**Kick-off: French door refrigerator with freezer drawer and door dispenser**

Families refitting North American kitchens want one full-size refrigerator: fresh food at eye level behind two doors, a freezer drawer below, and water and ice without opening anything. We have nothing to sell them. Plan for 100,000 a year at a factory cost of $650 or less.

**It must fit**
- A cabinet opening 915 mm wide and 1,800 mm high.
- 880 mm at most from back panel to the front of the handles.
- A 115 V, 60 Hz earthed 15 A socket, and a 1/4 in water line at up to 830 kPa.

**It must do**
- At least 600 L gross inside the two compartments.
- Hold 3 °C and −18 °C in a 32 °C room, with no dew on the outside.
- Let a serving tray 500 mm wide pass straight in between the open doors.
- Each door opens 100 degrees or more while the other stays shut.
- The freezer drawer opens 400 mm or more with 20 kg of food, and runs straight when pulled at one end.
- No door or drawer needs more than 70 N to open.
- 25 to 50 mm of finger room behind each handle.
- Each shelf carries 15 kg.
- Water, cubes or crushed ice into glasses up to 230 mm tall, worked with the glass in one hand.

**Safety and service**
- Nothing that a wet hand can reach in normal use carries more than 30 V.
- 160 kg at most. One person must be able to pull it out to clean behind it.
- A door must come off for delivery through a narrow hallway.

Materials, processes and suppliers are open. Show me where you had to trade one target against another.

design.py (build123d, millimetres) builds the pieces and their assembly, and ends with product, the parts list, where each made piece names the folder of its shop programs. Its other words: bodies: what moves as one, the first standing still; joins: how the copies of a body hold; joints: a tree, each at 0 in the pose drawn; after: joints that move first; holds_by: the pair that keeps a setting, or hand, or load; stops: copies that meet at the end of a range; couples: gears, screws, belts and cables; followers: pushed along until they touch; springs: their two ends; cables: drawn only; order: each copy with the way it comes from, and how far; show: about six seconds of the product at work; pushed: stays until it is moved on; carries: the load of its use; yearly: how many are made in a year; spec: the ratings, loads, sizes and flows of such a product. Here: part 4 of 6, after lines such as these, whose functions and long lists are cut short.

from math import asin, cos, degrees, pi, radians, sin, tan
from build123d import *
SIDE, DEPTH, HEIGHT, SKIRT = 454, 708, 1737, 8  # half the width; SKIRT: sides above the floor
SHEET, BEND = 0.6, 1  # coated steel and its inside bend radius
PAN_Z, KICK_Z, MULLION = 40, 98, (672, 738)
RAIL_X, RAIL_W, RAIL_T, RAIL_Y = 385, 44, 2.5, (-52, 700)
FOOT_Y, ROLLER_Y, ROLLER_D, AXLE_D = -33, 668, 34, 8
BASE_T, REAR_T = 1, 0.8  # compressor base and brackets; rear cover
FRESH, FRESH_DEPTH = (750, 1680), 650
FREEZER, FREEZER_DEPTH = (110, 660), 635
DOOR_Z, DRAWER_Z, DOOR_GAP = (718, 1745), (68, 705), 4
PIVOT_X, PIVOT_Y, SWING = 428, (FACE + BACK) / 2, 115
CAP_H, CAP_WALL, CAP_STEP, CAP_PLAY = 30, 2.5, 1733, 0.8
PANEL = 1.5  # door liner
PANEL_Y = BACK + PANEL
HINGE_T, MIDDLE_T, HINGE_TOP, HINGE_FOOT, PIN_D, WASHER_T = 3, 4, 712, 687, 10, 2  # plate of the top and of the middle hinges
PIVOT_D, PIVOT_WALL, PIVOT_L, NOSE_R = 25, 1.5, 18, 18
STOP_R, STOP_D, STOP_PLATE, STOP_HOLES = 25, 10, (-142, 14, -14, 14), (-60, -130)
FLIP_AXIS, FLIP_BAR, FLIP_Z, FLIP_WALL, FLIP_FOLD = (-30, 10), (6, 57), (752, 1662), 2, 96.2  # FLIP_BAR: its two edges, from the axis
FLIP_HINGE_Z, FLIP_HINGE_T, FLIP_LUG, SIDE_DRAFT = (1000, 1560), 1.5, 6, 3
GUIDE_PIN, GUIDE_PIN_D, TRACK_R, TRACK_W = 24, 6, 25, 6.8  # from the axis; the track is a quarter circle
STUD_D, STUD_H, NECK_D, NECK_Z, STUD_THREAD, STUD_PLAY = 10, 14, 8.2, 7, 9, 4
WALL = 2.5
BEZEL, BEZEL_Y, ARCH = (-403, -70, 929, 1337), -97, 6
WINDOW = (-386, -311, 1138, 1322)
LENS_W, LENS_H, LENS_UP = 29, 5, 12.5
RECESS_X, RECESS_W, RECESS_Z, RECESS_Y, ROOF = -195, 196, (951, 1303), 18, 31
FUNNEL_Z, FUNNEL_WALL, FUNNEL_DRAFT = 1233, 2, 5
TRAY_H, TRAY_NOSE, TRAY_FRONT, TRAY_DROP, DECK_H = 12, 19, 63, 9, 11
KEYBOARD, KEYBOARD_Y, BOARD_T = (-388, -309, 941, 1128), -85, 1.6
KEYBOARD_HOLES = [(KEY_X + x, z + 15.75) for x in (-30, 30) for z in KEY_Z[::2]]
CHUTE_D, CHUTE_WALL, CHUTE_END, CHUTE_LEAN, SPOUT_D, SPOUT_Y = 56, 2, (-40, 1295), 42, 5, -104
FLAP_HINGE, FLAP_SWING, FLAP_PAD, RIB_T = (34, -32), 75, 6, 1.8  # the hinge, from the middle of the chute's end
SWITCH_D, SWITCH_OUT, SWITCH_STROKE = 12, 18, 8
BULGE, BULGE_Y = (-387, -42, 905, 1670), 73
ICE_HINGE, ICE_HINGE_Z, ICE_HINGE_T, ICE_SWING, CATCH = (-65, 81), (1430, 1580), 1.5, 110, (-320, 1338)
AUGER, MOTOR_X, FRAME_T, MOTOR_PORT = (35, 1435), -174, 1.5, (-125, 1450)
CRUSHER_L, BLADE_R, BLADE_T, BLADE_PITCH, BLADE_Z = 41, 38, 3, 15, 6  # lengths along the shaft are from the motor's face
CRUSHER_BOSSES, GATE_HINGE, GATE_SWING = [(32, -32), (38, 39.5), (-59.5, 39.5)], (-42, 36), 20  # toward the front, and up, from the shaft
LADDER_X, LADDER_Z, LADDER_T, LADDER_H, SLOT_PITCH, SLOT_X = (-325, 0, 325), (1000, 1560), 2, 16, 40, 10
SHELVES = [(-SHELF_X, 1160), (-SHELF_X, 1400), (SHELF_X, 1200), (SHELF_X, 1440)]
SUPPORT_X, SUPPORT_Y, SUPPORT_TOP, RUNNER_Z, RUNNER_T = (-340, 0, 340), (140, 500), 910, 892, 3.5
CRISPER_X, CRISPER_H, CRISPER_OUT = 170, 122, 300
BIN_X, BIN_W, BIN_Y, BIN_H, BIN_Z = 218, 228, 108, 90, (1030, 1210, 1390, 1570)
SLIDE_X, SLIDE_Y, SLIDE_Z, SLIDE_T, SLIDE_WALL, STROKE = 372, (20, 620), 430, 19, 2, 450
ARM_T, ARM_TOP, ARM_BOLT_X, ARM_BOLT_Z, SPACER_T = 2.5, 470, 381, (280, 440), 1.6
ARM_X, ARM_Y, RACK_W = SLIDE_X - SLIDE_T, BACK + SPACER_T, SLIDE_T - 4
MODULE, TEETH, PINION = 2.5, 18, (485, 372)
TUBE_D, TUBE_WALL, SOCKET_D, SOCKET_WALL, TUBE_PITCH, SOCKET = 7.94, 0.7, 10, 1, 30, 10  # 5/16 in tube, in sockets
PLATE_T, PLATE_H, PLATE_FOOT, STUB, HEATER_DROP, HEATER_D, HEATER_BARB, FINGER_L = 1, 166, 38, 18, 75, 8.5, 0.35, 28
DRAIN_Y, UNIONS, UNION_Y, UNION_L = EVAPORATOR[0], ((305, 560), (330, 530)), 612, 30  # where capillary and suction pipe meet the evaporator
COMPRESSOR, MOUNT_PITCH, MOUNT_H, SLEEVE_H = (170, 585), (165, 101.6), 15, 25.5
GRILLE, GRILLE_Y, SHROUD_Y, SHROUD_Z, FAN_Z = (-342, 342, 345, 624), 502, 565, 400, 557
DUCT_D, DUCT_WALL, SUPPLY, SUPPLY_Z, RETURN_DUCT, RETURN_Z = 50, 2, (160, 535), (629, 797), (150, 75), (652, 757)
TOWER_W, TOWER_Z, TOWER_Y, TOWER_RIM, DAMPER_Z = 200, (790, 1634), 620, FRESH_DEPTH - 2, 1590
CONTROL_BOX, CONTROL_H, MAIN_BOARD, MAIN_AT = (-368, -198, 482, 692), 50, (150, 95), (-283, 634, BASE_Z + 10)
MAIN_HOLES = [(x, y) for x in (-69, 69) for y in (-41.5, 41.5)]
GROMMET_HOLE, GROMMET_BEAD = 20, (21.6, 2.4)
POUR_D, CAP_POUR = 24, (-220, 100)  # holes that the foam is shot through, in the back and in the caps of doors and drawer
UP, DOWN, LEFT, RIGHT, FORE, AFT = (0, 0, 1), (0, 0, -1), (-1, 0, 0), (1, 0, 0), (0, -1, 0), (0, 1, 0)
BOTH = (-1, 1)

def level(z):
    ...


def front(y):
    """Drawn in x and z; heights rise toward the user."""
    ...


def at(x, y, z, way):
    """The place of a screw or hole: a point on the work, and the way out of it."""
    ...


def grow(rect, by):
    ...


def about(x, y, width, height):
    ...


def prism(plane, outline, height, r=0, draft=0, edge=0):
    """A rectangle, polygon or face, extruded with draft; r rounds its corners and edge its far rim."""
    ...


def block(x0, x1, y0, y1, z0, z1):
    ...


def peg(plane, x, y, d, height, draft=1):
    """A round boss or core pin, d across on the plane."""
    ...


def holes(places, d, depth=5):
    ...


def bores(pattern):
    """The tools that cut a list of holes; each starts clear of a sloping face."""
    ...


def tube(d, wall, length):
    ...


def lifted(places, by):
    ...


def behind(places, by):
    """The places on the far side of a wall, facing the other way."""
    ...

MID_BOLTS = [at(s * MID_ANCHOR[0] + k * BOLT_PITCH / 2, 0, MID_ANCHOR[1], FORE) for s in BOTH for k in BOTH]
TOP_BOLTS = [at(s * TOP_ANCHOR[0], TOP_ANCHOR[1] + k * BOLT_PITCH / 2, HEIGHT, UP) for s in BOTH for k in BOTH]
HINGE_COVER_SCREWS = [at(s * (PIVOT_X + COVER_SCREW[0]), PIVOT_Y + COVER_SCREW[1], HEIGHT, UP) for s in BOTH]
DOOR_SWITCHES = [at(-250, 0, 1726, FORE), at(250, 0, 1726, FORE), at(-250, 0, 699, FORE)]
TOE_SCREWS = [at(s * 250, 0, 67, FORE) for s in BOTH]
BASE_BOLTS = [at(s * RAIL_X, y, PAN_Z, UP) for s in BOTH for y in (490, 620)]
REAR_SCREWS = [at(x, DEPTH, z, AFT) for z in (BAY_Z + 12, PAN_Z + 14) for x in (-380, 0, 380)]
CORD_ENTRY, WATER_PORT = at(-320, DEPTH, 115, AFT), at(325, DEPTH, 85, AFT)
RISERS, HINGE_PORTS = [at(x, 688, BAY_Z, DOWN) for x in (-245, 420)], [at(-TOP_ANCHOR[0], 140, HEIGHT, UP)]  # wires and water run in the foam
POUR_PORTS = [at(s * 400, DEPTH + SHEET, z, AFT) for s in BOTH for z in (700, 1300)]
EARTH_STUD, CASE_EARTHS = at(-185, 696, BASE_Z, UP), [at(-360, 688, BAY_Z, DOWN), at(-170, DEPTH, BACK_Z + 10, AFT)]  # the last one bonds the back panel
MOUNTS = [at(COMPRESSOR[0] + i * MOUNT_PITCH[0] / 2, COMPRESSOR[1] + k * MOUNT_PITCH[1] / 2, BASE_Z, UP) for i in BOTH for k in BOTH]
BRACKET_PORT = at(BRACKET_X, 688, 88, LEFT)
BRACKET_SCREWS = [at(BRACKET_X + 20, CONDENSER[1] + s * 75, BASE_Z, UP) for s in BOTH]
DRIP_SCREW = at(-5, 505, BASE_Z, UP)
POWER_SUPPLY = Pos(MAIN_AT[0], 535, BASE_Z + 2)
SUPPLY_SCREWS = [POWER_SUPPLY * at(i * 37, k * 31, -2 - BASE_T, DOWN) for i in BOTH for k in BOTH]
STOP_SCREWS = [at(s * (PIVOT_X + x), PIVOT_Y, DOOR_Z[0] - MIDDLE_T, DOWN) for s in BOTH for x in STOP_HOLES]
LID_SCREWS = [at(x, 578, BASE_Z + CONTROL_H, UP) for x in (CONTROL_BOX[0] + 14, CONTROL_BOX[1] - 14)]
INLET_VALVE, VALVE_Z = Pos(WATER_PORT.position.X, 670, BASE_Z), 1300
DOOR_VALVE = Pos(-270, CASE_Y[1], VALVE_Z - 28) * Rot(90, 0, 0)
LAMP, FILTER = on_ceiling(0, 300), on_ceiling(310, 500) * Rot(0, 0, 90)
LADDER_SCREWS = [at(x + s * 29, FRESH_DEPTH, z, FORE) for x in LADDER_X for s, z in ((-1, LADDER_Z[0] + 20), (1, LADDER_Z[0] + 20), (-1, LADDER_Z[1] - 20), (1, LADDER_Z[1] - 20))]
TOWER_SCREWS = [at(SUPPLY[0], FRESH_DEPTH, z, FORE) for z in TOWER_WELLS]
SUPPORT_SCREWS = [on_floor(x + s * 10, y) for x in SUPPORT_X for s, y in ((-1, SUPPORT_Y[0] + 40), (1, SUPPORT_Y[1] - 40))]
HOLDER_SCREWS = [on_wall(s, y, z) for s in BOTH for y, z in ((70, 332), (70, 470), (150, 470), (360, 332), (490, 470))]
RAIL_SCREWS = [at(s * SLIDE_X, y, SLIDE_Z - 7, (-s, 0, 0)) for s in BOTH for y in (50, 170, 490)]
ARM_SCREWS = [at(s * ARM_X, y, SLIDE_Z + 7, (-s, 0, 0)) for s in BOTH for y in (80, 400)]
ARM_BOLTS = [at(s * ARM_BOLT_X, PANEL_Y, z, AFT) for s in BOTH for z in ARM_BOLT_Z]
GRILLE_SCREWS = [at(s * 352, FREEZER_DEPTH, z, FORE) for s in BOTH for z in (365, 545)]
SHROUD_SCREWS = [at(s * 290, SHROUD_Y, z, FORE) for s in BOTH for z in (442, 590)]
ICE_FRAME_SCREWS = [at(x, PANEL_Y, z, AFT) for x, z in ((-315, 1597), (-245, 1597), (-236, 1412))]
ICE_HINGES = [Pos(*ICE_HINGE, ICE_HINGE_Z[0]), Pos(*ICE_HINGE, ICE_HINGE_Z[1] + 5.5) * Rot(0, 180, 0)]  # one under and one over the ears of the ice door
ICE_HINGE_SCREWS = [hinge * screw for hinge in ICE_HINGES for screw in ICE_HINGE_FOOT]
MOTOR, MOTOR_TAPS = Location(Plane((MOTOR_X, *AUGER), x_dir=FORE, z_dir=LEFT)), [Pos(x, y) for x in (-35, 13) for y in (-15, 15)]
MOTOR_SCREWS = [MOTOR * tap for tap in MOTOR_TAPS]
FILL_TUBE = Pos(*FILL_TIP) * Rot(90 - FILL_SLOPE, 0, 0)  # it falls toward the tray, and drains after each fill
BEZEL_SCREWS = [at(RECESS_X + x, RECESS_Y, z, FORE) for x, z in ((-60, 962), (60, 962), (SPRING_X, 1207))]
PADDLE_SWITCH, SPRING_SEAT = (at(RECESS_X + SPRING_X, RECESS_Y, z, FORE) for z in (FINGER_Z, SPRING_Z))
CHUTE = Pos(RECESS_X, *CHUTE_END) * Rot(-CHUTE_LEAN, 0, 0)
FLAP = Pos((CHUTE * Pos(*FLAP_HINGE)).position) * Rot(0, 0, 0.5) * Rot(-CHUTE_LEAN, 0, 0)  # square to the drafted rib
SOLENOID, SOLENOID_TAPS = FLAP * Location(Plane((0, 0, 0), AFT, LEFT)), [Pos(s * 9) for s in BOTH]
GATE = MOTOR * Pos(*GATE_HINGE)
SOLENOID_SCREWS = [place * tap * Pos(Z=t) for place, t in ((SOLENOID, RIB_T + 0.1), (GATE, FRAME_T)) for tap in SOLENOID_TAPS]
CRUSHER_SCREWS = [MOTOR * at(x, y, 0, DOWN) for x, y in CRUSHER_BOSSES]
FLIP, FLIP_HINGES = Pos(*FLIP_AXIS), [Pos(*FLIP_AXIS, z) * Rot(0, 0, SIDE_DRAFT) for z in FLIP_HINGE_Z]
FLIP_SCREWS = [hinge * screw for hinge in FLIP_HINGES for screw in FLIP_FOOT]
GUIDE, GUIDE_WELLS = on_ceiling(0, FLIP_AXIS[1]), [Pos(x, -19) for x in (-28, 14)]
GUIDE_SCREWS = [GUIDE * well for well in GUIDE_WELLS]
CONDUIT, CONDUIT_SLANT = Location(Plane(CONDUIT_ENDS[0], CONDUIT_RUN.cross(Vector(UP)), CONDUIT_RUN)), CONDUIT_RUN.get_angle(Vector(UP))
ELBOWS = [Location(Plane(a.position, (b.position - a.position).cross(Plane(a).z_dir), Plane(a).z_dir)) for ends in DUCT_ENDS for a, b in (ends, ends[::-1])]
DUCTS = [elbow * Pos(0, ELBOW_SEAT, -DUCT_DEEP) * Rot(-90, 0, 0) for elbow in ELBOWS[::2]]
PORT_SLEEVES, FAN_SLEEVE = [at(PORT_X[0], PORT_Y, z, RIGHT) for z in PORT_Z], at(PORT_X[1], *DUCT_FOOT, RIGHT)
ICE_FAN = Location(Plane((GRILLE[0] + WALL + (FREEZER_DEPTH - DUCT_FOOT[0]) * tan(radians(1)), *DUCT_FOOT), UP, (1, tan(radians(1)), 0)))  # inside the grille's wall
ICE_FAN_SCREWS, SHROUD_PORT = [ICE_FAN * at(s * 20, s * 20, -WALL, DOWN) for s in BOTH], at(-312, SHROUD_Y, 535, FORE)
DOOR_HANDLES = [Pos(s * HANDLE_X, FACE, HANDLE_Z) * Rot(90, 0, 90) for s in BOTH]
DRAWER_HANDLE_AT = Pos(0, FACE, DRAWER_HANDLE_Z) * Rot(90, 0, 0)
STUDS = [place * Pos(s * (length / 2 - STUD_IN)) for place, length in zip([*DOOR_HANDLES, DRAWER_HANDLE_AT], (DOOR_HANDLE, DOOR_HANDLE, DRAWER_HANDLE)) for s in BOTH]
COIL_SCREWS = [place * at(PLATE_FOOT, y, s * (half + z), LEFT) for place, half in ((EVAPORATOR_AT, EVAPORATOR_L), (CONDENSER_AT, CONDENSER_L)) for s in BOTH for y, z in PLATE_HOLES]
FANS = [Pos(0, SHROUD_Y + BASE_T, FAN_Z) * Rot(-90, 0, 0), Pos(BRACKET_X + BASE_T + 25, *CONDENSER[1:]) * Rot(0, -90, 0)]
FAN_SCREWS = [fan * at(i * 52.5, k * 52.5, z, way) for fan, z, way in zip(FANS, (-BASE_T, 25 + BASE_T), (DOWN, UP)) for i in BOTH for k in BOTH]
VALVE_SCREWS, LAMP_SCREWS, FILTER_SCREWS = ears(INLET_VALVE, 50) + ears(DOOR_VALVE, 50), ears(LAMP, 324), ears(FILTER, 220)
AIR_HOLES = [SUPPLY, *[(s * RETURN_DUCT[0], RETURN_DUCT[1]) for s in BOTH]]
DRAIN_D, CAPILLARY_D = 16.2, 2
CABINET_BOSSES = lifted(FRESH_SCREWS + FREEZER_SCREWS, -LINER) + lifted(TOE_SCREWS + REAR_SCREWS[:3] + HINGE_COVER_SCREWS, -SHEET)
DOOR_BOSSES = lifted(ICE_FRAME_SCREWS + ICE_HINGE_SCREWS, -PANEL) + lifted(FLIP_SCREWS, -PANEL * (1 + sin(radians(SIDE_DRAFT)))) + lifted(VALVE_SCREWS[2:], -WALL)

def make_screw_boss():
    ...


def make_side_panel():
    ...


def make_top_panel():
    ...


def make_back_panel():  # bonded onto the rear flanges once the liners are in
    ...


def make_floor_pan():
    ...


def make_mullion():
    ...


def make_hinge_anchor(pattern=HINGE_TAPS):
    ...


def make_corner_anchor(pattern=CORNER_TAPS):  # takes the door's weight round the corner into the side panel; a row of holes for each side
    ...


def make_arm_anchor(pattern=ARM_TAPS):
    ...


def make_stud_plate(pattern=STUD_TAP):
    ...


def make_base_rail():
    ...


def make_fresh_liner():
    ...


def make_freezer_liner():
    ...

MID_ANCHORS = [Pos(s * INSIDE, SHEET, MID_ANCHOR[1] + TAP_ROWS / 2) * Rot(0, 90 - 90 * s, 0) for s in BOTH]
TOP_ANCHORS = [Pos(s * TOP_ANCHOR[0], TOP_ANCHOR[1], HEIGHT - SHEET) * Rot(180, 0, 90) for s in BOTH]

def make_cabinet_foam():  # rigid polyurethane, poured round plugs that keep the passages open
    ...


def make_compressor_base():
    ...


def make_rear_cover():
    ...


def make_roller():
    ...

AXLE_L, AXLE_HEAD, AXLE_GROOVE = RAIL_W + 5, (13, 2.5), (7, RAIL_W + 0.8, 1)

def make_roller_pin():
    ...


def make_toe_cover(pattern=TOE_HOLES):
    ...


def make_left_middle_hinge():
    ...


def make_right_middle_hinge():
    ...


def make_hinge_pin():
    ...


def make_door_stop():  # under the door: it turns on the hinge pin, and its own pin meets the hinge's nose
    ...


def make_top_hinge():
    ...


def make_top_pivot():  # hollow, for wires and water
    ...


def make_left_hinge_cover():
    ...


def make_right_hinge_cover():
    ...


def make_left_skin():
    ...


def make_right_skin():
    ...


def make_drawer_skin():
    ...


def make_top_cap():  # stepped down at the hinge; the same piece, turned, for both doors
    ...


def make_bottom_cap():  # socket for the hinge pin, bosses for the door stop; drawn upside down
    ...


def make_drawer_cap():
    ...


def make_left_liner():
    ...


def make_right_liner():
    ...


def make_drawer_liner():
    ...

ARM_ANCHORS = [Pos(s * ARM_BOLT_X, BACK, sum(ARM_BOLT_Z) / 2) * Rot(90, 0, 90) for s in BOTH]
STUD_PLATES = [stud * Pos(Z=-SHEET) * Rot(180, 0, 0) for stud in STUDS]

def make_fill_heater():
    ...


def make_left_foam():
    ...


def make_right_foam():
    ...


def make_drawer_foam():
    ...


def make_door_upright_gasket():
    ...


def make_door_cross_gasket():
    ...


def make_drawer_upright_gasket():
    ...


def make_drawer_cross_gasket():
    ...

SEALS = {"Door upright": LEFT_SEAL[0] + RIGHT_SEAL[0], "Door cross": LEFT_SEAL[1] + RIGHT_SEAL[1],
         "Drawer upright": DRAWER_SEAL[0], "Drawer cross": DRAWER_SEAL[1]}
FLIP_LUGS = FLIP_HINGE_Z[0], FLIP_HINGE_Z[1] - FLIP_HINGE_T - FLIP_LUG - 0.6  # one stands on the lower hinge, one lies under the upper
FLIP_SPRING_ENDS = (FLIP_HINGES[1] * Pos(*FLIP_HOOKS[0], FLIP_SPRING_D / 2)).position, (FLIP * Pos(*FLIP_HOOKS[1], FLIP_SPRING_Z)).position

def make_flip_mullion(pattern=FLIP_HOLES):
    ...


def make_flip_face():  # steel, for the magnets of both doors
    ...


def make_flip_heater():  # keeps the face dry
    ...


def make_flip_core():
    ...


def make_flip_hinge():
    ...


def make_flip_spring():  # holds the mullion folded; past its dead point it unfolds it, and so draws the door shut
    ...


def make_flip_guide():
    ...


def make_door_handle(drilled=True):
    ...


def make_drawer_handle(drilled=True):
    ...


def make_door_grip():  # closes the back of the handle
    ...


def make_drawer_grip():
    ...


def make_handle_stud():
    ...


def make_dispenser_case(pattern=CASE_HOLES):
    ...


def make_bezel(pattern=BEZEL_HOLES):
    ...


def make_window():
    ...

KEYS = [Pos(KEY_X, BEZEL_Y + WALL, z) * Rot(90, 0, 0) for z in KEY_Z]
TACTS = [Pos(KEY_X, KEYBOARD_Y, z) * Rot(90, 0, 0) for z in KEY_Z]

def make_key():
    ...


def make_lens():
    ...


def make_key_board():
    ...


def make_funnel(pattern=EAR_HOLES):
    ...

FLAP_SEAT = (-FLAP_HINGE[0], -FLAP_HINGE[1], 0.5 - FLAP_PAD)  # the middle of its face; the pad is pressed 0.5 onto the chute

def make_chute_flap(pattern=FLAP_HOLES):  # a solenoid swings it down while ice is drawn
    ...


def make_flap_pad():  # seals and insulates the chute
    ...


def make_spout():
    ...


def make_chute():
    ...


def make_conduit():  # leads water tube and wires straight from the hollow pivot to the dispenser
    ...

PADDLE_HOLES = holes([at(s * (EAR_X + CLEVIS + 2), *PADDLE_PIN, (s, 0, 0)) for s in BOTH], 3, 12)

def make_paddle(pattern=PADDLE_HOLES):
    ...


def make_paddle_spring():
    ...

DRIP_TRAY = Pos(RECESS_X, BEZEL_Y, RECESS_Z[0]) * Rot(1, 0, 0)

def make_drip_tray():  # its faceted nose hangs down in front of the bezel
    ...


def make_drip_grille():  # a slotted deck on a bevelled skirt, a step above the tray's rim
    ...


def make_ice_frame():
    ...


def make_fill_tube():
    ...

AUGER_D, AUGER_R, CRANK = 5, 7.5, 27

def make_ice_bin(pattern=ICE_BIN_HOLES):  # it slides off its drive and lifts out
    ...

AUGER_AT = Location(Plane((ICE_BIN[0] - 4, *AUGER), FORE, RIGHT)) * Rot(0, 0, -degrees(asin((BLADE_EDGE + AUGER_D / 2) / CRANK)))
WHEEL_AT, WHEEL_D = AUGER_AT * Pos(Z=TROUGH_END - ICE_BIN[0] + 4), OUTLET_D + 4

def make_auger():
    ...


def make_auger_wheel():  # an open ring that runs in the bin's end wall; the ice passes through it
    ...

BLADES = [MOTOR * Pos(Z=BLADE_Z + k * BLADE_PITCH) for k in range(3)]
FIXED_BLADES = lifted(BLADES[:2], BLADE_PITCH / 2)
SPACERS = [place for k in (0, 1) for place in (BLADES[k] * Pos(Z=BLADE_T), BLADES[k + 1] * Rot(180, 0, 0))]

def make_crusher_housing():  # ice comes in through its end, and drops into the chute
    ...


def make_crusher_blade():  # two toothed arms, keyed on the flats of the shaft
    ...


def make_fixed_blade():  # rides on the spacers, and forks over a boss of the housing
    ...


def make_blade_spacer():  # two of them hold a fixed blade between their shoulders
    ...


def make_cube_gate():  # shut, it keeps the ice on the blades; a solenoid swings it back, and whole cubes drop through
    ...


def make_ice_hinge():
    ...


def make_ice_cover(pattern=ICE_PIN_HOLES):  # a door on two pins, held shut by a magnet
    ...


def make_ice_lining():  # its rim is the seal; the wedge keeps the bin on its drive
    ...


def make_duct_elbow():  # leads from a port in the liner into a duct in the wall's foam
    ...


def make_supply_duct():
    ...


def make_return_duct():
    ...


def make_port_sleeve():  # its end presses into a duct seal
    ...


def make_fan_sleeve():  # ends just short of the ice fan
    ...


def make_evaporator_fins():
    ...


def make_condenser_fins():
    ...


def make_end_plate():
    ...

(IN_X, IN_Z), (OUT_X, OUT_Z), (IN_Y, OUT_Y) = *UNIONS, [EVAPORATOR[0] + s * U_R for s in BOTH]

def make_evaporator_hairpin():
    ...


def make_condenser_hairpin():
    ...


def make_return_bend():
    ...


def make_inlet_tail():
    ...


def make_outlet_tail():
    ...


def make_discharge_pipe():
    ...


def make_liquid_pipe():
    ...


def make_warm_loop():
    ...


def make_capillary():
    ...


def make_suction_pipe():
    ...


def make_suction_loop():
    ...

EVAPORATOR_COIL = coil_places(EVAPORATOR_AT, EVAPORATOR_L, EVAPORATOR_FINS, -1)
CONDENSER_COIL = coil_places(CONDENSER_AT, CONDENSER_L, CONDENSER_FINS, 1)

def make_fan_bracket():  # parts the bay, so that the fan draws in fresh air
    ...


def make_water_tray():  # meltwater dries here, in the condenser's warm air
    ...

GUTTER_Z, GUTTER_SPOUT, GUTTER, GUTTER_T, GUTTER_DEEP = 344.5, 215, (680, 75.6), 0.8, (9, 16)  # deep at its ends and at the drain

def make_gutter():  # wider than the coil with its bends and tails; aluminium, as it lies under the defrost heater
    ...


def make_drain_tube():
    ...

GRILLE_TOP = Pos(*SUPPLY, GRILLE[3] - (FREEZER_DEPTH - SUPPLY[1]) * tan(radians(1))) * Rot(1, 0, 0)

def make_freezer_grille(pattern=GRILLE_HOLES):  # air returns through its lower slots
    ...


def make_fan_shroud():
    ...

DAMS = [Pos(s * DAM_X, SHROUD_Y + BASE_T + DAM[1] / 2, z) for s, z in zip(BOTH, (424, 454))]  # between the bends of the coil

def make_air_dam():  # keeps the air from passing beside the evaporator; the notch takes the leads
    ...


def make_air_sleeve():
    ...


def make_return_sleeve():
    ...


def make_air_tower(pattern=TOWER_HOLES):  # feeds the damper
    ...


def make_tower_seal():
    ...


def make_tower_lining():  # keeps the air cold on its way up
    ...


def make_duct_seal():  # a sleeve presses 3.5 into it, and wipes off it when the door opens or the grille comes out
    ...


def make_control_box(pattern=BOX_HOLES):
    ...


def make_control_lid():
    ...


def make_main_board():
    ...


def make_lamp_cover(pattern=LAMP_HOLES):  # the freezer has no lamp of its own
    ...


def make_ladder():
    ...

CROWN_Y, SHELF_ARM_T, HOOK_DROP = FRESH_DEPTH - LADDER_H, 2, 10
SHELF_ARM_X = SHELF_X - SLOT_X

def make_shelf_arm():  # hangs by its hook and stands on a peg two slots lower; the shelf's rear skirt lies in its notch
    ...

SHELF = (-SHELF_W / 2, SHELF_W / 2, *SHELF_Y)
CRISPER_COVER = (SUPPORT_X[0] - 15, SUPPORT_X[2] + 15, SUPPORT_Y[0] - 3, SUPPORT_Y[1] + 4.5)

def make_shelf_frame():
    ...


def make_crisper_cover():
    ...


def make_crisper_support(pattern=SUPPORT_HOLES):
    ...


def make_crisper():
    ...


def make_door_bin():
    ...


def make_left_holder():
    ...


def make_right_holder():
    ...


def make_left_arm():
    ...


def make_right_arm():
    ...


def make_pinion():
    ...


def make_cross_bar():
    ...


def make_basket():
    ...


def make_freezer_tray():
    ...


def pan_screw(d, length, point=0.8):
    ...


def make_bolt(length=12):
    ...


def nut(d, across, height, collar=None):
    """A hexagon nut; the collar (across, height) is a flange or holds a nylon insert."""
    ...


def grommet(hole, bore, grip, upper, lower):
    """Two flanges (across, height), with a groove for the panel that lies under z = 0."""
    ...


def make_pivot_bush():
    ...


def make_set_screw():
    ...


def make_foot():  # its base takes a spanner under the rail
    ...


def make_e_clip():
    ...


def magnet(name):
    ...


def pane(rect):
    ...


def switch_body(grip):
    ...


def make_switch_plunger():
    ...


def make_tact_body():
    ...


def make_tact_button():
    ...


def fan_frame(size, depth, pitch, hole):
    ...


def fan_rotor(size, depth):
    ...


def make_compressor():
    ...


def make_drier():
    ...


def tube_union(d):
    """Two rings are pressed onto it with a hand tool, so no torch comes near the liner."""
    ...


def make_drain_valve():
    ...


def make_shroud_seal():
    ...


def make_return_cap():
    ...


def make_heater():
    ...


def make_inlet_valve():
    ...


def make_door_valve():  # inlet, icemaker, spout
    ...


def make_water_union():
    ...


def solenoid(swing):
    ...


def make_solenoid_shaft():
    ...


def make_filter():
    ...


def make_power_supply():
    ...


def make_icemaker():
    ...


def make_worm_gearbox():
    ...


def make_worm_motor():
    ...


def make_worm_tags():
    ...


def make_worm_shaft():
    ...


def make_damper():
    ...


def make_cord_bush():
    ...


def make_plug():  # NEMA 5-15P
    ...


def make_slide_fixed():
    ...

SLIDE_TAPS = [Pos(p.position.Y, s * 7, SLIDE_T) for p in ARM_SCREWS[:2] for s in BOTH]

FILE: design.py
def make_slide_moving():
    with BuildPart() as part:
        add([block(*SLIDE_Y, -19.9, 19.9, 2.1, SLIDE_T), block(SLIDE_Y[0] + 2 + STROKE, SLIDE_Y[1], -24.4, 24.4, 2.1, 13.9)])
        add(block(*SLIDE_Y, -17.9, 17.9, 0, SLIDE_T - SLIDE_WALL), mode=Mode.SUBTRACT)
        add([place * peg(level(0), 0, 0, 7, -4, 0) for place in SLIDE_TAPS])  # collars, M4
        add(bores(holes([at(p.position.Y, s * 7, SLIDE_T, UP) for p in RAIL_SCREWS[:3] for s in BOTH], 9, 3) + holes(SLIDE_TAPS, 4)), mode=Mode.SUBTRACT)
    return part.part


SLIDES = [Location(Plane((s * SLIDE_X, 0, SLIDE_Z), x_dir=AFT, z_dir=(-s, 0, 0))) for s in BOTH]
PIVOTS, TOWER_AT = [Pos(s * PIVOT_X, PIVOT_Y) for s in BOTH], Pos(SUPPLY[0])
BOTTOM_CAPS = [p * Pos(Z=DOOR_Z[0] + CAP_H) * Rot(180, 0, 90 - 90 * s) for p, s in zip(PIVOTS, BOTH)]
DRAWER_CAPS = [Pos(0, PIVOT_Y, DRAWER_Z[0] + CAP_H) * Rot(180, 0, 0), Pos(0, PIVOT_Y, DRAWER_Z[1] - CAP_H)]
PATCHES = POUR_PORTS + [cap * Pos(x, 0, CAP_H) for caps, x in zip((BOTTOM_CAPS, DRAWER_CAPS), CAP_POUR) for cap in caps]
WATER_UNION, DOOR_PLUG = HINGE_PORTS[0] * Pos(Z=25), Pos(-381, 116, HEIGHT)  # they part when the door is taken off

DOOR_STOPS = [p * Pos(Z=HINGE_TOP + WASHER_T) * Rot(0, 0, 90 - 90 * s) for p, s in zip(PIVOTS, BOTH)]
EARTH_SEATS = [EARTH_STUD, CASE_EARTHS[0], CASE_EARTHS[1] * Pos(Z=SHEET)]
EARTH_TERMINALS = [EARTH_STUD * Pos(Z=0.5 + 0.8 * k) * Rot(0, 0, -40 * k) for k in range(5)] + [CASE_EARTHS[0] * Pos(Z=0.5)]  # cord, compressor, power supply, heater, case
SENSORS = [at(20, FRESH_DEPTH, 1605, FORE), at(300, GRILLE_Y, 365, FORE), at(230, FREEZER_DEPTH, 520, FORE), at(-125, PANEL_Y, 1564, AFT)]
PLUG = Location(Plane((-120, 690, 18.7), x_dir=FORE, z_dir=LEFT))

if __name__ == "__main__":
    short_screw, screw, wall_screw, small_screw = *[pan_screw(4.2, length) for length in (9.5, 13, 19)], pan_screw(2.9, 9.5)
    bolt, side_panel, top_cap, bottom_cap, drawer_cap = make_bolt(), make_side_panel(), make_top_cap(), make_bottom_cap(), make_drawer_cap()
    many = lambda piece, places: [place * piece for place in places]
    assembly = Compound(children=[
        *many(side_panel, [Pos(s * SIDE, 0, (HEIGHT + SKIRT) / 2) * Rot(0, 90 - 90 * s, 0) for s in BOTH]),  # Side panel
        Pos() * make_top_panel(),  # Top panel-1
        Pos() * make_back_panel(),  # Back panel-1
        Pos() * make_floor_pan(),  # Floor pan-1
        Pos() * make_mullion(),  # Mullion-1
        *many(make_corner_anchor(), MID_ANCHORS),  # Corner anchor
        *many(make_hinge_anchor(), TOP_ANCHORS),  # Hinge anchor
        *many(make_base_rail(), [Pos(s * RAIL_X) for s in BOTH]),  # Base rail
        *many(nut(10, 16, 8.4), [Pos(s * RAIL_X, FOOT_Y, PAN_Z - RAIL_T - 8.4) for s in BOTH]),  # Foot nut
        *many(make_foot(), [Pos(s * RAIL_X, FOOT_Y) for s in BOTH]),  # Levelling foot
        *many(make_roller(), [at(s * RAIL_X, ROLLER_Y, ROLLER_D / 2, RIGHT) for s in BOTH]),  # Roller
        *many(make_roller_pin(), [at(s * (RAIL_X - RAIL_W / 2), ROLLER_Y, ROLLER_D / 2, (s, 0, 0)) for s in BOTH]),  # Roller pin
        *many(make_e_clip(), [Location(Plane((s * (RAIL_X - RAIL_W / 2 + AXLE_GROOVE[1] + 0.05), ROLLER_Y, ROLLER_D / 2), FORE, (s, 0, 0))) for s in BOTH]),  # Roller clip
        Pos() * make_fresh_liner(),  # Fresh liner-1
        Pos() * make_freezer_liner(),  # Freezer liner-1
        *many(make_screw_boss(), CABINET_BOSSES + DOOR_BOSSES),  # Screw boss
        *many(make_duct_elbow(), ELBOWS),  # Duct elbow
        DUCTS[0] * make_supply_duct(),  # Supply duct-1
        DUCTS[1] * make_return_duct(),  # Return duct-1
        Pos() * make_cabinet_foam(),  # Cabinet foam-1
        *many(peg(level(0), 0, 0, POUR_D + 12, 0.2, 0), PATCHES),  # Foam patch
        Pos() * make_toe_cover(),  # Toe cover-1
        *many(wall_screw, lifted(TOE_SCREWS, 2.9)),  # Toe screw
        *many(switch_body(SHEET), DOOR_SWITCHES),  # Switch body
        PADDLE_SWITCH * switch_body(WALL),  # Paddle switch-1
        *many(make_switch_plunger(), lifted(DOOR_SWITCHES, -PANEL_Y - SWITCH_OUT) + [PADDLE_SWITCH]),  # Switch plunger
        Pos() * make_compressor_base(),  # Compressor base-1
        *many(bolt, lifted(BASE_BOLTS, BASE_T)),  # Base bolt
        *many(nut(6, 10, 5.2), behind(BASE_BOLTS, RAIL_T)),  # Base nut
        *many(grommet(19, 9, 3, (23, 6), (30, MOUNT_H)), lifted(MOUNTS, MOUNT_H + 3)),  # Rubber mount
        *many(tube(9, 1.3, SLEEVE_H), MOUNTS),  # Mount sleeve
        Pos() * make_compressor(),  # Compressor-1
        *many(make_bolt(35), behind(MOUNTS, BASE_T)),  # Mount bolt
        *many(nut(6, 10, 6, (14.2, 1.1)), lifted(MOUNTS, SLEEVE_H)),  # Mount nut
        Pos() * make_fan_bracket(),  # Fan bracket-1
        *many(short_screw, lifted(BRACKET_SCREWS, BASE_T)),  # Bracket screw
        EVAPORATOR_COIL[0] * make_evaporator_fins(),  # Evaporator fins-1
        CONDENSER_COIL[0] * make_condenser_fins(),  # Condenser fins-1
        *many(make_end_plate(), EVAPORATOR_COIL[1] + CONDENSER_COIL[1]),  # End plate
        *many(make_evaporator_hairpin(), EVAPORATOR_COIL[2]),  # Evaporator hairpin
        *many(make_condenser_hairpin(), CONDENSER_COIL[2]),  # Condenser hairpin
        *many(make_return_bend(), EVAPORATOR_COIL[3] + CONDENSER_COIL[3]),  # Return bend
        Pos() * make_inlet_tail(),  # Inlet tail-1
        Pos() * make_outlet_tail(),  # Outlet tail-1
        at(IN_X, UNION_Y, IN_Z, FORE) * tube_union(CAPILLARY_D),  # Capillary union-1
        at(OUT_X, UNION_Y, OUT_Z, FORE) * tube_union(TUBE_D),  # Suction union-1
        *many(wall_screw, lifted(COIL_SCREWS[:4], PLATE_T)),  # Evaporator screw
        *many(short_screw, lifted(COIL_SCREWS[4:], PLATE_T)),  # Condenser screw
        Pos() * make_heater(),  # Defrost heater-1
        Pos() * prism(front(FREEZER_DEPTH), (-260, 260, GUTTER_Z, GUTTER_Z + 60), 0.2),  # Heat shield-1
        Pos() * prism(front(FREEZER_DEPTH), (-257, 257, 470, 490), 11),  # Coil seal-1
        Pos() * make_discharge_pipe(),  # Discharge pipe-1
        Pos() * make_liquid_pipe(),  # Liquid pipe-1
        Pos() * make_warm_loop(),  # Warm loop-1
        Pos() * make_drier(),  # Drier-1
        Pos() * make_capillary(),  # Capillary-1
        Pos() * make_suction_pipe(),  # Suction pipe-1
        Pos() * make_suction_loop(),  # Suction loop-1
        *many(fan_frame(120, 25, 105, 4.3), FANS),  # Fan frame
        *many(fan_rotor(120, 25), FANS),  # Fan rotor
        *many(pan_screw(4, 12, 0.12), FAN_SCREWS),  # Fan screw
        *many(nut(4, 7, 3.2, (6.4, 5)), behind(FAN_SCREWS, BASE_T + 4)),  # Fan nut
        Pos() * make_water_tray(),  # Water tray-1
        DRIP_SCREW * Pos(Z=2) * short_screw,  # Tray screw-1
        Pos(0, DRAIN_Y) * make_gutter(),  # Gutter-1
        Pos(0, DRAIN_Y, GUTTER_SPOUT) * make_drain_tube(),  # Drain tube-1
        Pos(0, DRAIN_Y, GUTTER_SPOUT) * make_drain_valve(),  # Drain valve-1
        Pos() * make_freezer_grille(),  # Freezer grille-1
        *many(wall_screw, lifted(GRILLE_SCREWS, WALL)),  # Grille screw
        Pos() * make_fan_shroud(),  # Fan shroud-1
        Pos() * make_shroud_seal(),  # Shroud seal-1
        *many(short_screw, lifted(SHROUD_SCREWS, WALL)),  # Shroud screw
        *many(make_air_dam(), DAMS),  # Air dam
        Pos(*SUPPLY, SUPPLY_Z[0]) * make_air_sleeve(),  # Air sleeve-1

        *many(make_return_sleeve(), [Pos(x, y, RETURN_Z[0]) for x, y in AIR_HOLES[1:]]),  # Return sleeve
        *many(make_return_cap(), [Pos(x, y, RETURN_Z[1]) for x, y in AIR_HOLES[1:]]),  # Return cap
        TOWER_AT * make_air_tower(),  # Air tower-1
        TOWER_AT * make_tower_lining(),  # Tower lining-1

        TOWER_AT * make_tower_seal(),  # Tower seal-1
        *many(wall_screw, lifted(TOWER_SCREWS, WALL)),  # Tower screw
        at(SUPPLY[0], TOWER_Y, DAMPER_Z, FORE) * Rot(0, 0, 90) * make_damper(),  # Air damper-1
        *many(make_port_sleeve(), PORT_SLEEVES),  # Port sleeve
        FAN_SLEEVE * make_fan_sleeve(),  # Fan sleeve-1
        ICE_FAN * fan_frame(50, 15, 40, 2.3),  # Ice fan frame-1
        ICE_FAN * fan_rotor(50, 15),  # Ice fan rotor-1
        *many(small_screw, ICE_FAN_SCREWS),  # Ice fan screw
        *many(make_duct_seal(), [ELBOWS[0], ELBOWS[2], ELBOWS[1], GRILLE_TOP]),  # Duct seal
        *many(prism(level(0), about(0, 0, 24, 24), 8, r=5), SENSORS),  # Temperature sensor
        Pos() * make_control_box(),  # Control box-1
        POWER_SUPPLY * make_power_supply(),  # Power supply-1
        *many(pan_screw(3, 5, 0.12), SUPPLY_SCREWS),  # Supply screw
        Pos(*MAIN_AT) * make_main_board(),  # Main board-1
        *many(small_screw, [Pos(*MAIN_AT) * Pos(x, y, BOARD_T) for x, y in MAIN_HOLES]),  # Main board screw
        Pos() * make_control_lid(),  # Control lid-1
        *many(screw, lifted(LID_SCREWS, 2)),  # Lid screw
        *many(pan_screw(4, 12, 0.12), behind([EARTH_STUD], BASE_T) + lifted(EARTH_SEATS[1:2], 1.3) + lifted(EARTH_SEATS[2:], 0.5)),  # Earth screw
        *many(tube(8, 1.85, 0.5), EARTH_SEATS),  # Toothed lock washer
        *many(tube(8, 1.85, 0.8) + block(3, 12, -2, 2, 0, 0.8), EARTH_TERMINALS),  # Earth terminal
        EARTH_TERMINALS[4] * Pos(Z=0.8) * nut(4, 7, 3.2),  # Earth nut-1
        *many(tube(15, 5.5, 1) + tube(7, 1.5, 5), behind(CASE_EARTHS, SHEET)),  # Weld nut
        *many(grommet(GROMMET_HOLE, 14, REAR_T, (25, 2), GROMMET_BEAD), [*RISERS, *HINGE_PORTS, BRACKET_PORT, WATER_PORT * Pos(Z=REAR_T), SHROUD_PORT]),  # Grommet
        INLET_VALVE * make_inlet_valve(),  # Inlet valve-1
        DOOR_VALVE * make_door_valve(),  # Door valve-1
        WATER_UNION * make_water_union(),  # Water union-1
        DOOR_PLUG * block(-7, 7, -10, 10, 0, 10),  # Door plug-1
        *many(short_screw, lifted(VALVE_SCREWS[:2], 2)),  # Inlet valve screw
        *many(wall_screw, lifted(VALVE_SCREWS[2:], 2)),  # Door valve screw
        FILTER * make_filter(),  # Water filter-1
        *many(wall_screw, lifted(FILTER_SCREWS, 2)),  # Filter screw
        LAMP * block(-130, 130, -15, 15, 0, 4),  # LED lamp-1
        LAMP * make_lamp_cover(),  # Lamp cover-1
        *many(wall_screw, lifted(LAMP_SCREWS, 2)),  # Lamp screw
        Pos() * make_rear_cover(),  # Rear cover-1
        *many(wall_screw, lifted(REAR_SCREWS[:3], REAR_T)),  # Upper rear screw
        *many(short_screw, lifted(REAR_SCREWS[3:], REAR_T)),  # Lower rear screw
        CORD_ENTRY * Pos(Z=REAR_T) * make_cord_bush(),  # Cord bush-1
        PLUG * make_plug(),  # Plug-1
        *many(make_ladder(), [Pos(x, FRESH_DEPTH, LADDER_Z[0]) for x in LADDER_X]),  # Ladder
        *many(wall_screw, lifted(LADDER_SCREWS, LADDER_T)),  # Ladder screw
        *many(make_shelf_arm(), [Pos(x + s * SHELF_ARM_X, CROWN_Y, z) for x, z in SHELVES for s in BOTH]),  # Shelf arm
        *many(make_shelf_frame(), [Pos(x, 0, z) for x, z in SHELVES]),  # Shelf frame
        *many(pane(SHELF), [Pos(x, 0, z) for x, z in SHELVES]),  # Shelf glass
        *many(make_crisper_support(), [Pos(x) for x in SUPPORT_X]),  # Crisper support
        *many(wall_screw, lifted(SUPPORT_SCREWS, WALL - 0.08)),  # Support screw
        *many(make_crisper(), [Pos(s * CRISPER_X) for s in BOTH]),  # Crisper
        Pos(Z=SUPPORT_TOP) * make_crisper_cover(),  # Crisper cover-1
        Pos(Z=SUPPORT_TOP) * pane(CRISPER_COVER),  # Cover glass-1
        PIVOTS[0] * make_left_middle_hinge(),  # Left middle hinge-1
        PIVOTS[1] * make_right_middle_hinge(),  # Right middle hinge-1
        *many(make_hinge_pin(), lifted(PIVOTS, HINGE_TOP)),  # Hinge pin
        *many(tube(20, 4.75, WASHER_T), lifted(PIVOTS, HINGE_TOP)),  # Hinge washer
        *many(make_door_stop(), DOOR_STOPS),  # Door stop
        *many(peg(level(0), 0, 0, STOP_D, 10, 0), [p * Pos(-STOP_R, 0, MIDDLE_T - 10) for p in DOOR_STOPS]),  # Stop pin
        *many(wall_screw, STOP_SCREWS),  # Stop screw
        *many(make_top_hinge(), [PIVOTS[0] * Pos(Z=HEIGHT + HINGE_T) * Rot(0, 180, 0), PIVOTS[1] * Pos(Z=HEIGHT)]),  # Top hinge
        *many(make_top_pivot(), lifted(PIVOTS, HEIGHT + HINGE_T - PIVOT_L)),  # Top pivot
        *many(make_pivot_bush(), lifted(PIVOTS, HEIGHT + HINGE_T)),  # Pivot bush
        *many(bolt, lifted(MID_BOLTS, MIDDLE_T) + lifted(TOP_BOLTS, HINGE_T)),  # Hinge bolt
        PIVOTS[0] * Pos(Z=HEIGHT) * make_left_hinge_cover(),  # Left hinge cover-1
        PIVOTS[1] * Pos(Z=HEIGHT) * make_right_hinge_cover(),  # Right hinge cover-1
        *many(wall_screw, lifted(HINGE_COVER_SCREWS, 2)),  # Hinge cover screw
        Pos() * make_left_skin(),  # Left skin-1
        Pos() * make_right_skin(),  # Right skin-1
        Pos() * make_drawer_skin(),  # Drawer skin-1
        *many(top_cap, [p * Pos(Z=DOOR_Z[1] - CAP_H) * Rot(0, 0, 90 - 90 * s) for p, s in zip(PIVOTS, BOTH)]),  # Top cap
        *many(bottom_cap, BOTTOM_CAPS),  # Bottom cap
        *many(drawer_cap, DRAWER_CAPS),  # Drawer cap
        *many(make_stud_plate(), STUD_PLATES),  # Stud plate
        *many(make_arm_anchor(), ARM_ANCHORS),  # Arm anchor
        Pos() * make_left_liner(),  # Left liner-1
        Pos() * make_right_liner(),  # Right liner-1
        Pos() * make_drawer_liner(),  # Drawer liner-1
        Pos() * make_left_foam(),  # Left foam-1
        Pos() * make_right_foam(),  # Right foam-1
        Pos() * make_drawer_foam(),  # Drawer foam-1
        *many(make_door_upright_gasket(), SEALS["Door upright"]),  # Door upright gasket
        *many(make_door_cross_gasket(), SEALS["Door cross"]),  # Door cross gasket
        *many(make_drawer_upright_gasket(), SEALS["Drawer upright"]),  # Drawer upright gasket
        *many(make_drawer_cross_gasket(), SEALS["Drawer cross"]),  # Drawer cross gasket
        *many(magnet("Door upright"), SEALS["Door upright"]),  # Door upright magnet
        *many(magnet("Door cross"), SEALS["Door cross"]),  # Door cross magnet
        *many(magnet("Drawer upright"), SEALS["Drawer upright"]),  # Drawer upright magnet
        *many(magnet("Drawer cross"), SEALS["Drawer cross"]),  # Drawer cross magnet
        *many(make_handle_stud(), STUDS),  # Handle stud
        *many(make_door_handle(), DOOR_HANDLES),  # Door handle
        *many(make_door_grip(), DOOR_HANDLES),  # Door grip
        DRAWER_HANDLE_AT * make_drawer_handle(),  # Drawer handle-1
        DRAWER_HANDLE_AT * make_drawer_grip(),  # Drawer grip-1
        *many(make_set_screw(), [stud * at(0, -NECK_D / 2 - 10, NECK_Z, FORE) for stud in STUDS]),  # Set screw
        FLIP * make_flip_mullion(),  # Flip mullion-1
        FLIP * make_flip_face(),  # Flip face-1
        FLIP * make_flip_heater(),  # Mullion heater-1
        FLIP * make_flip_core(),  # Flip core-1
        *many(make_flip_hinge(), FLIP_HINGES),  # Flip hinge
        *many(wall_screw, lifted(FLIP_SCREWS, FLIP_HINGE_T)),  # Flip hinge screw
        *many(peg(level(0), 0, 0, 3, -10, 0), [FLIP * Pos(Z=z) for z in (FLIP_LUGS[0] + FLIP_LUG, FLIP_HINGE_Z[1])]),  # Flip hinge pin
        Location(Plane(FLIP_SPRING_ENDS[0], z_dir=FLIP_SPRING_ENDS[1] - FLIP_SPRING_ENDS[0])) * make_flip_spring(),  # Flip spring-1
        FLIP * Pos(GUIDE_PIN, 0, FLIP_Z[1] - 12) * peg(level(0), 0, 0, GUIDE_PIN_D, 24, 0),  # Guide pin-1
        GUIDE * make_flip_guide(),  # Flip guide-1
        *many(wall_screw, lifted(GUIDE_SCREWS, WALL)),  # Guide screw
        *many(make_door_bin(), [Pos(BIN_X, 0, z) for z in BIN_Z]),  # Door bin
        Pos() * make_dispenser_case(),  # Dispenser case-1
        Pos() * make_bezel(),  # Bezel-1
        *many(screw, BEZEL_SCREWS),  # Bezel screw
        Pos() * make_window(),  # Window-1
        Pos() * prism(front(BEZEL_Y + WALL + 1.5), grow(WINDOW, 2), -6),  # Display-1
        *many(make_key(), KEYS),  # Key
        *many(make_lens(), [key * Pos(0, LENS_UP) for key in KEYS]),  # Lens
        Pos(0, KEYBOARD_Y + BOARD_T) * Rot(90, 0, 0) * make_key_board(),  # Key board-1
        *many(make_tact_body(), TACTS),  # Tact switch
        *many(make_tact_button(), TACTS),  # Tact button
        *many(small_screw, [at(x, KEYBOARD_Y + BOARD_T, z, AFT) for x, z in KEYBOARD_HOLES]),  # Key board screw
        Pos() * make_funnel(),  # Funnel-1
        SOLENOID * solenoid(FLAP_SWING),  # Flap solenoid-1
        SOLENOID * make_solenoid_shaft(),  # Solenoid shaft-1
        *many(pan_screw(3, 6, 0.12), SOLENOID_SCREWS),  # Solenoid screw
        FLAP * make_chute_flap(),  # Chute flap-1
        FLAP * Pos(*FLAP_SEAT) * make_flap_pad(),  # Flap pad-1
        Pos(RECESS_X, SPOUT_Y, FUNNEL_Z) * make_spout(),  # Spout-1
        CHUTE * make_chute(),  # Chute-1

        CONDUIT * make_conduit(),  # Conduit-1
        Pos(RECESS_X) * make_paddle(),  # Paddle-1
        *many(peg(level(0), 0, 0, 3, -14, 0), [Pos(RECESS_X) * place for place, _, _ in PADDLE_HOLES]),  # Paddle pin

        SPRING_SEAT * make_paddle_spring(),  # Paddle spring-1
        DRIP_TRAY * make_drip_tray(),  # Drip tray-1
        DRIP_TRAY * Pos(Z=TRAY_H - WALL) * make_drip_grille(),  # Drip grille-1
        Pos() * make_ice_frame(),  # Ice frame-1
        Pos() * make_icemaker(),  # Icemaker-1
        FILL_TUBE * make_fill_tube(),  # Fill tube-1
        FILL_TUBE * make_fill_heater(),  # Fill heater-1
        *many(wall_screw, lifted(ICE_FRAME_SCREWS[:2], FRAME_T + 3) + lifted(ICE_FRAME_SCREWS[2:], FRAME_T)),  # Ice frame screw
        Pos() * make_ice_bin(),  # Ice bin-1
        AUGER_AT * make_auger(),  # Auger-1
        WHEEL_AT * make_auger_wheel(),  # Auger wheel-1
        *many(tube(11.5, 3.25, 1.3), [AUGER_AT * Pos(Z=2.7), WHEEL_AT * Pos(CRANK, 0, WALL)]),  # Auger clip
        MOTOR * make_crusher_housing(),  # Crusher housing-1
        *many(wall_screw, CRUSHER_SCREWS),  # Crusher screw
        *many(make_crusher_blade(), BLADES),  # Crusher blade
        *many(make_fixed_blade(), FIXED_BLADES),  # Fixed blade
        *many(make_blade_spacer(), SPACERS),  # Blade spacer
        BLADES[2] * Pos(Z=BLADE_T) * nut(5, 8, 4.7, (7, 6.2)),  # Blade nut-1
        GATE * make_cube_gate(),  # Cube gate-1
        GATE * solenoid(GATE_SWING).mirror(Plane.XZ),  # Gate solenoid-1
        GATE * make_solenoid_shaft().mirror(Plane.XZ),  # Gate shaft-1
        MOTOR * make_worm_gearbox(),  # Auger gearbox-1
        MOTOR * make_worm_motor(),  # Auger motor-1
        MOTOR * make_worm_tags(),  # Motor tags-1
        MOTOR * make_worm_shaft(),  # Motor shaft-1
        *many(tube(8, 1.85, 0.8), lifted(MOTOR_SCREWS, FRAME_T)),  # Motor washer
        *many(pan_screw(4, 6, 0.12), lifted(MOTOR_SCREWS, FRAME_T + 0.8)),  # Motor screw
        Pos() * make_ice_cover(),  # Ice cover-1
        Pos() * make_ice_lining(),  # Ice lining-1
        *many(make_ice_hinge(), ICE_HINGES),  # Ice hinge
        *many(wall_screw, lifted(ICE_HINGE_SCREWS, ICE_HINGE_T)),  # Ice hinge screw
        *many(peg(level(5), 0, 0, 3, -10, 0), ICE_HINGES),  # Ice hinge pin
        at(CATCH[0], BULGE_Y + 1, CATCH[1], AFT) * peg(level(0), 0, 0, 20, 2, 0),  # Ice magnet-1
        at(CATCH[0], BULGE_Y, CATCH[1], AFT) * peg(level(0), 0, 0, 22, 1, 0),  # Strike disc-1
        Pos() * make_left_holder(),  # Left holder-1
        Pos() * make_right_holder(),  # Right holder-1
        *many(wall_screw, lifted(HOLDER_SCREWS, WALL)),  # Holder screw
        *many(make_slide_fixed(), SLIDES),  # Slide fixed rail
        *many(make_slide_moving(), SLIDES),  # Slide moving rail
        *many(screw, lifted(RAIL_SCREWS, SLIDE_WALL)),  # Rail screw
        Pos() * make_left_arm(),  # Left arm-1
        Pos() * make_right_arm(),  # Right arm-1
        *many(pan_screw(4, 8, 0.12), lifted(ARM_SCREWS, ARM_T)),  # Arm screw
        *many(tube(12, 2.8, SPACER_T), lifted(ARM_BOLTS, -PANEL)),  # Arm spacer
        *many(bolt, lifted(ARM_BOLTS, SPACER_T - PANEL + ARM_T)),  # Arm bolt
        *many(make_pinion(), [Location(Plane((s * (ARM_X + 3.9), *PINION), (0, -s, 0), (-s, 0, 0))) for s in BOTH]),  # Pinion
        Pos(0, *PINION) * make_cross_bar(),  # Cross bar-1
        Pos() * make_basket(),  # Basket-1
        Pos() * make_freezer_tray(),  # Freezer tray-1
    ])


def each(name, *numbers):
    """Copies of a piece: one number, or the first and the last."""
    return [f"{name}-{k}" for k in range(numbers[0], numbers[-1] + 1)]


def one(*names):
    return [name + "-1" for name in names]


def made(material, finish, *names, **more):
    return {name: {"folder": name.lower().replace(" ", "_"), "material": material, "finish": finish, **more} for name in names}


def bought(what, *names, **more):
    return {name: {"bought": what, **more} for name in names}


def unit(what, material, finish, grams, *names, **more):
    return bought(what, *names, material=material, finish=finish, grams=grams, **more)


def join(kind, copies, *others):
    """Each copy to each of the others."""
    return [[a, b, kind] for a in copies for b in others]


def pairs(kind, first, second):
    return [[a, b, kind] for a, b in zip(first, second)]


def put(copies, way=None, travel=0, **more):
    step = {"put": copies if isinstance(copies, list) else [copies], **more}
    return {**step, "from": list(way), "travel": travel} if way else step


def through(copies, *moves, **more):
    """Put in by several straight moves, listed from the place outward."""
    return put(copies, path=[list(move) for move in moves], **more)


def group(name, *steps):
    return {"group": name, "steps": list(steps)}


def out(place, by=1):
    """The way out of a screw's hole."""
    return tuple(Plane(place).z_dir * by)


def coil_steps(name, k, way):
    back = tuple(-Vector(way))
    return [put(f"{name} fins-1"), put(f"End plate-{2 * k + 1}", way, 30), put(f"End plate-{2 * k + 2}", back, 30),
            put(each(f"{name} hairpin", 1, 4), back, 620), put(each("Return bend", 3 * k + 1, 3 * k + 3), way, 40)]


def coil_joins(name, k):
    hairpins, bends = each(f"{name} hairpin", 1, 4), each("Return bend", 3 * k + 1, 3 * k + 3)
    low = 0 if name == "Evaporator" else 1
    return (join("press", hairpins, f"{name} fins-1", *each("End plate", 2 * k + 1, 2 * k + 2))
            + join("solder", hairpins[:2], bends[0]) + join("solder", hairpins[2:], bends[1]) + join("solder", hairpins[low::2], bends[2]))


def front_pieces(k):
    """The skin, caps, foam, liner, gasket and handle of the left door (1), the right door (2) or the drawer (3)."""
    name, kind, n = ("Left", "Right", "Drawer")[k - 1], "Door" if k < 3 else "Drawer", (k - 1) % 2 + 1
    strips = lambda what: [copy for way in ("upright", "cross") for copy in each(f"{kind} {way} {what}", 2 * n - 1, 2 * n)]
    return {"skin": f"{name} skin-1", "foam": f"{name} foam-1", "liner": f"{name} liner-1", "handle": f"{kind} handle-{n}", "grip": f"{kind} grip-{n}",
            "caps": [f"Bottom cap-{k}", f"Top cap-{k}"] if k < 3 else each("Drawer cap", 1, 2), "gaskets": strips("gasket"), "magnets": strips("magnet"),
            "patches": [f"Foam patch-{k + 4}"] if k < 3 else each("Foam patch", 7, 8),
            **{key: each(piece, 2 * k - 1, 2 * k) for key, piece in (("plates", "Stud plate"), ("studs", "Handle stud"), ("screws", "Set screw"))}}


def front_body(p):
    return [copy for value in p.values() for copy in (value if isinstance(value, list) else [value])]


def front_joins(p):
    return (join("glue", p["caps"] + p["plates"] + [p["foam"], p["liner"]], p["skin"]) + join("glue", p["gaskets"] + [p["foam"]], p["liner"])
            + join("weld", p["gaskets"][:2], *p["gaskets"][2:]) + join("glue", [p["grip"]], p["handle"]) + pairs("glue", p["patches"], p["caps"]))


def front_steps(p, screws_from, *lining):
    strips = [step for gasket, strip, way in zip(p["gaskets"], p["magnets"], (UP, UP, RIGHT, RIGHT))
              for step in (group(gasket + " strip", put(gasket), put(strip, way, 1000)), put(f"@{gasket} strip", AFT, 200))]
    return [put(p["skin"]), put(p["plates"], AFT, 80), put(p["caps"][0], DOWN, 45), put(p["caps"][1], UP, 45), *lining,
            put(p["foam"], in_place="poured"), *[put(patch, way, 10) for patch, way in zip(p["patches"], (DOWN, UP))], *strips, put(p["studs"], FORE, 30),
            group(p["handle"] + " closed", put(p["handle"]), put(p["grip"], AFT, 75)), put(f"@{p['handle']} closed", FORE, 30), put(p["screws"], screws_from, 20)]


def stop_steps(k):
    return [group(f"stop {k}", put(f"Door stop-{k}"), put(f"Stop pin-{k}", DOWN, 20)), put(f"@stop {k}", DOWN, 20), put(each("Stop screw", 2 * k - 1, 2 * k), DOWN, 30)]


def hung(name, s):
    """A door is set on its hinge pin while it stands open."""
    return through(f"@{name} door", (0, 0, 25), (0, -100, 0), turn={"at": [s * PIVOT_X, PIVOT_Y, 0], "axis": [0, 0, s], "angle": 90})


def fan_steps(k, nuts_from, screws_from):
    """The nuts slide into the frame's open corners from both sides."""
    return [*[put([f"Fan nut-{4 * k + i}" for i in numbers], tuple(Vector(nuts_from) * s), 30) for numbers, s in zip(((1, 3), (2, 4)), BOTH)],
            put(each("Fan screw", 4 * k + 1, 4 * k + 4), screws_from, 20)]


def cable(d, finish, first, second=(), on=("cabinet", "left door")):
    """Straight runs with rounded corners, through points on one body and then on another; water tube bends at four diameters."""
    points, bodies = [Vector(p) for p in (*first, *second)], [on[0]] * len(first) + [on[1]] * len(second)
    stations = []
    for k, (a, b) in enumerate(zip(points, points[1:])):
        way, r = (b - a).normalized(), min((4 if d == WATER[0] else 2) * d, (b - a).length / 2.2)
        stations += [[bodies[k], list(a + way * r * (k > 0)), list(way)], [bodies[k + 1], list(b - way * r * (k < len(points) - 2)), list(way)]]
    return {"d": d, "finish": finish, "through": stations}


def cores(first, second=(), across=RIGHT, count=2, **more):
    """A lead of several cores, side by side at the pitch of its plug."""
    moved = lambda points, k: [Vector(p) + Vector(across) * 2.5 * (k - (count - 1) / 2) for p in points]
    return [cable(1.6, colour + " plastic", moved(first, k), moved(second, k), **more) for k, colour in enumerate(("red", "black", "yellow", "blue")[:count])]
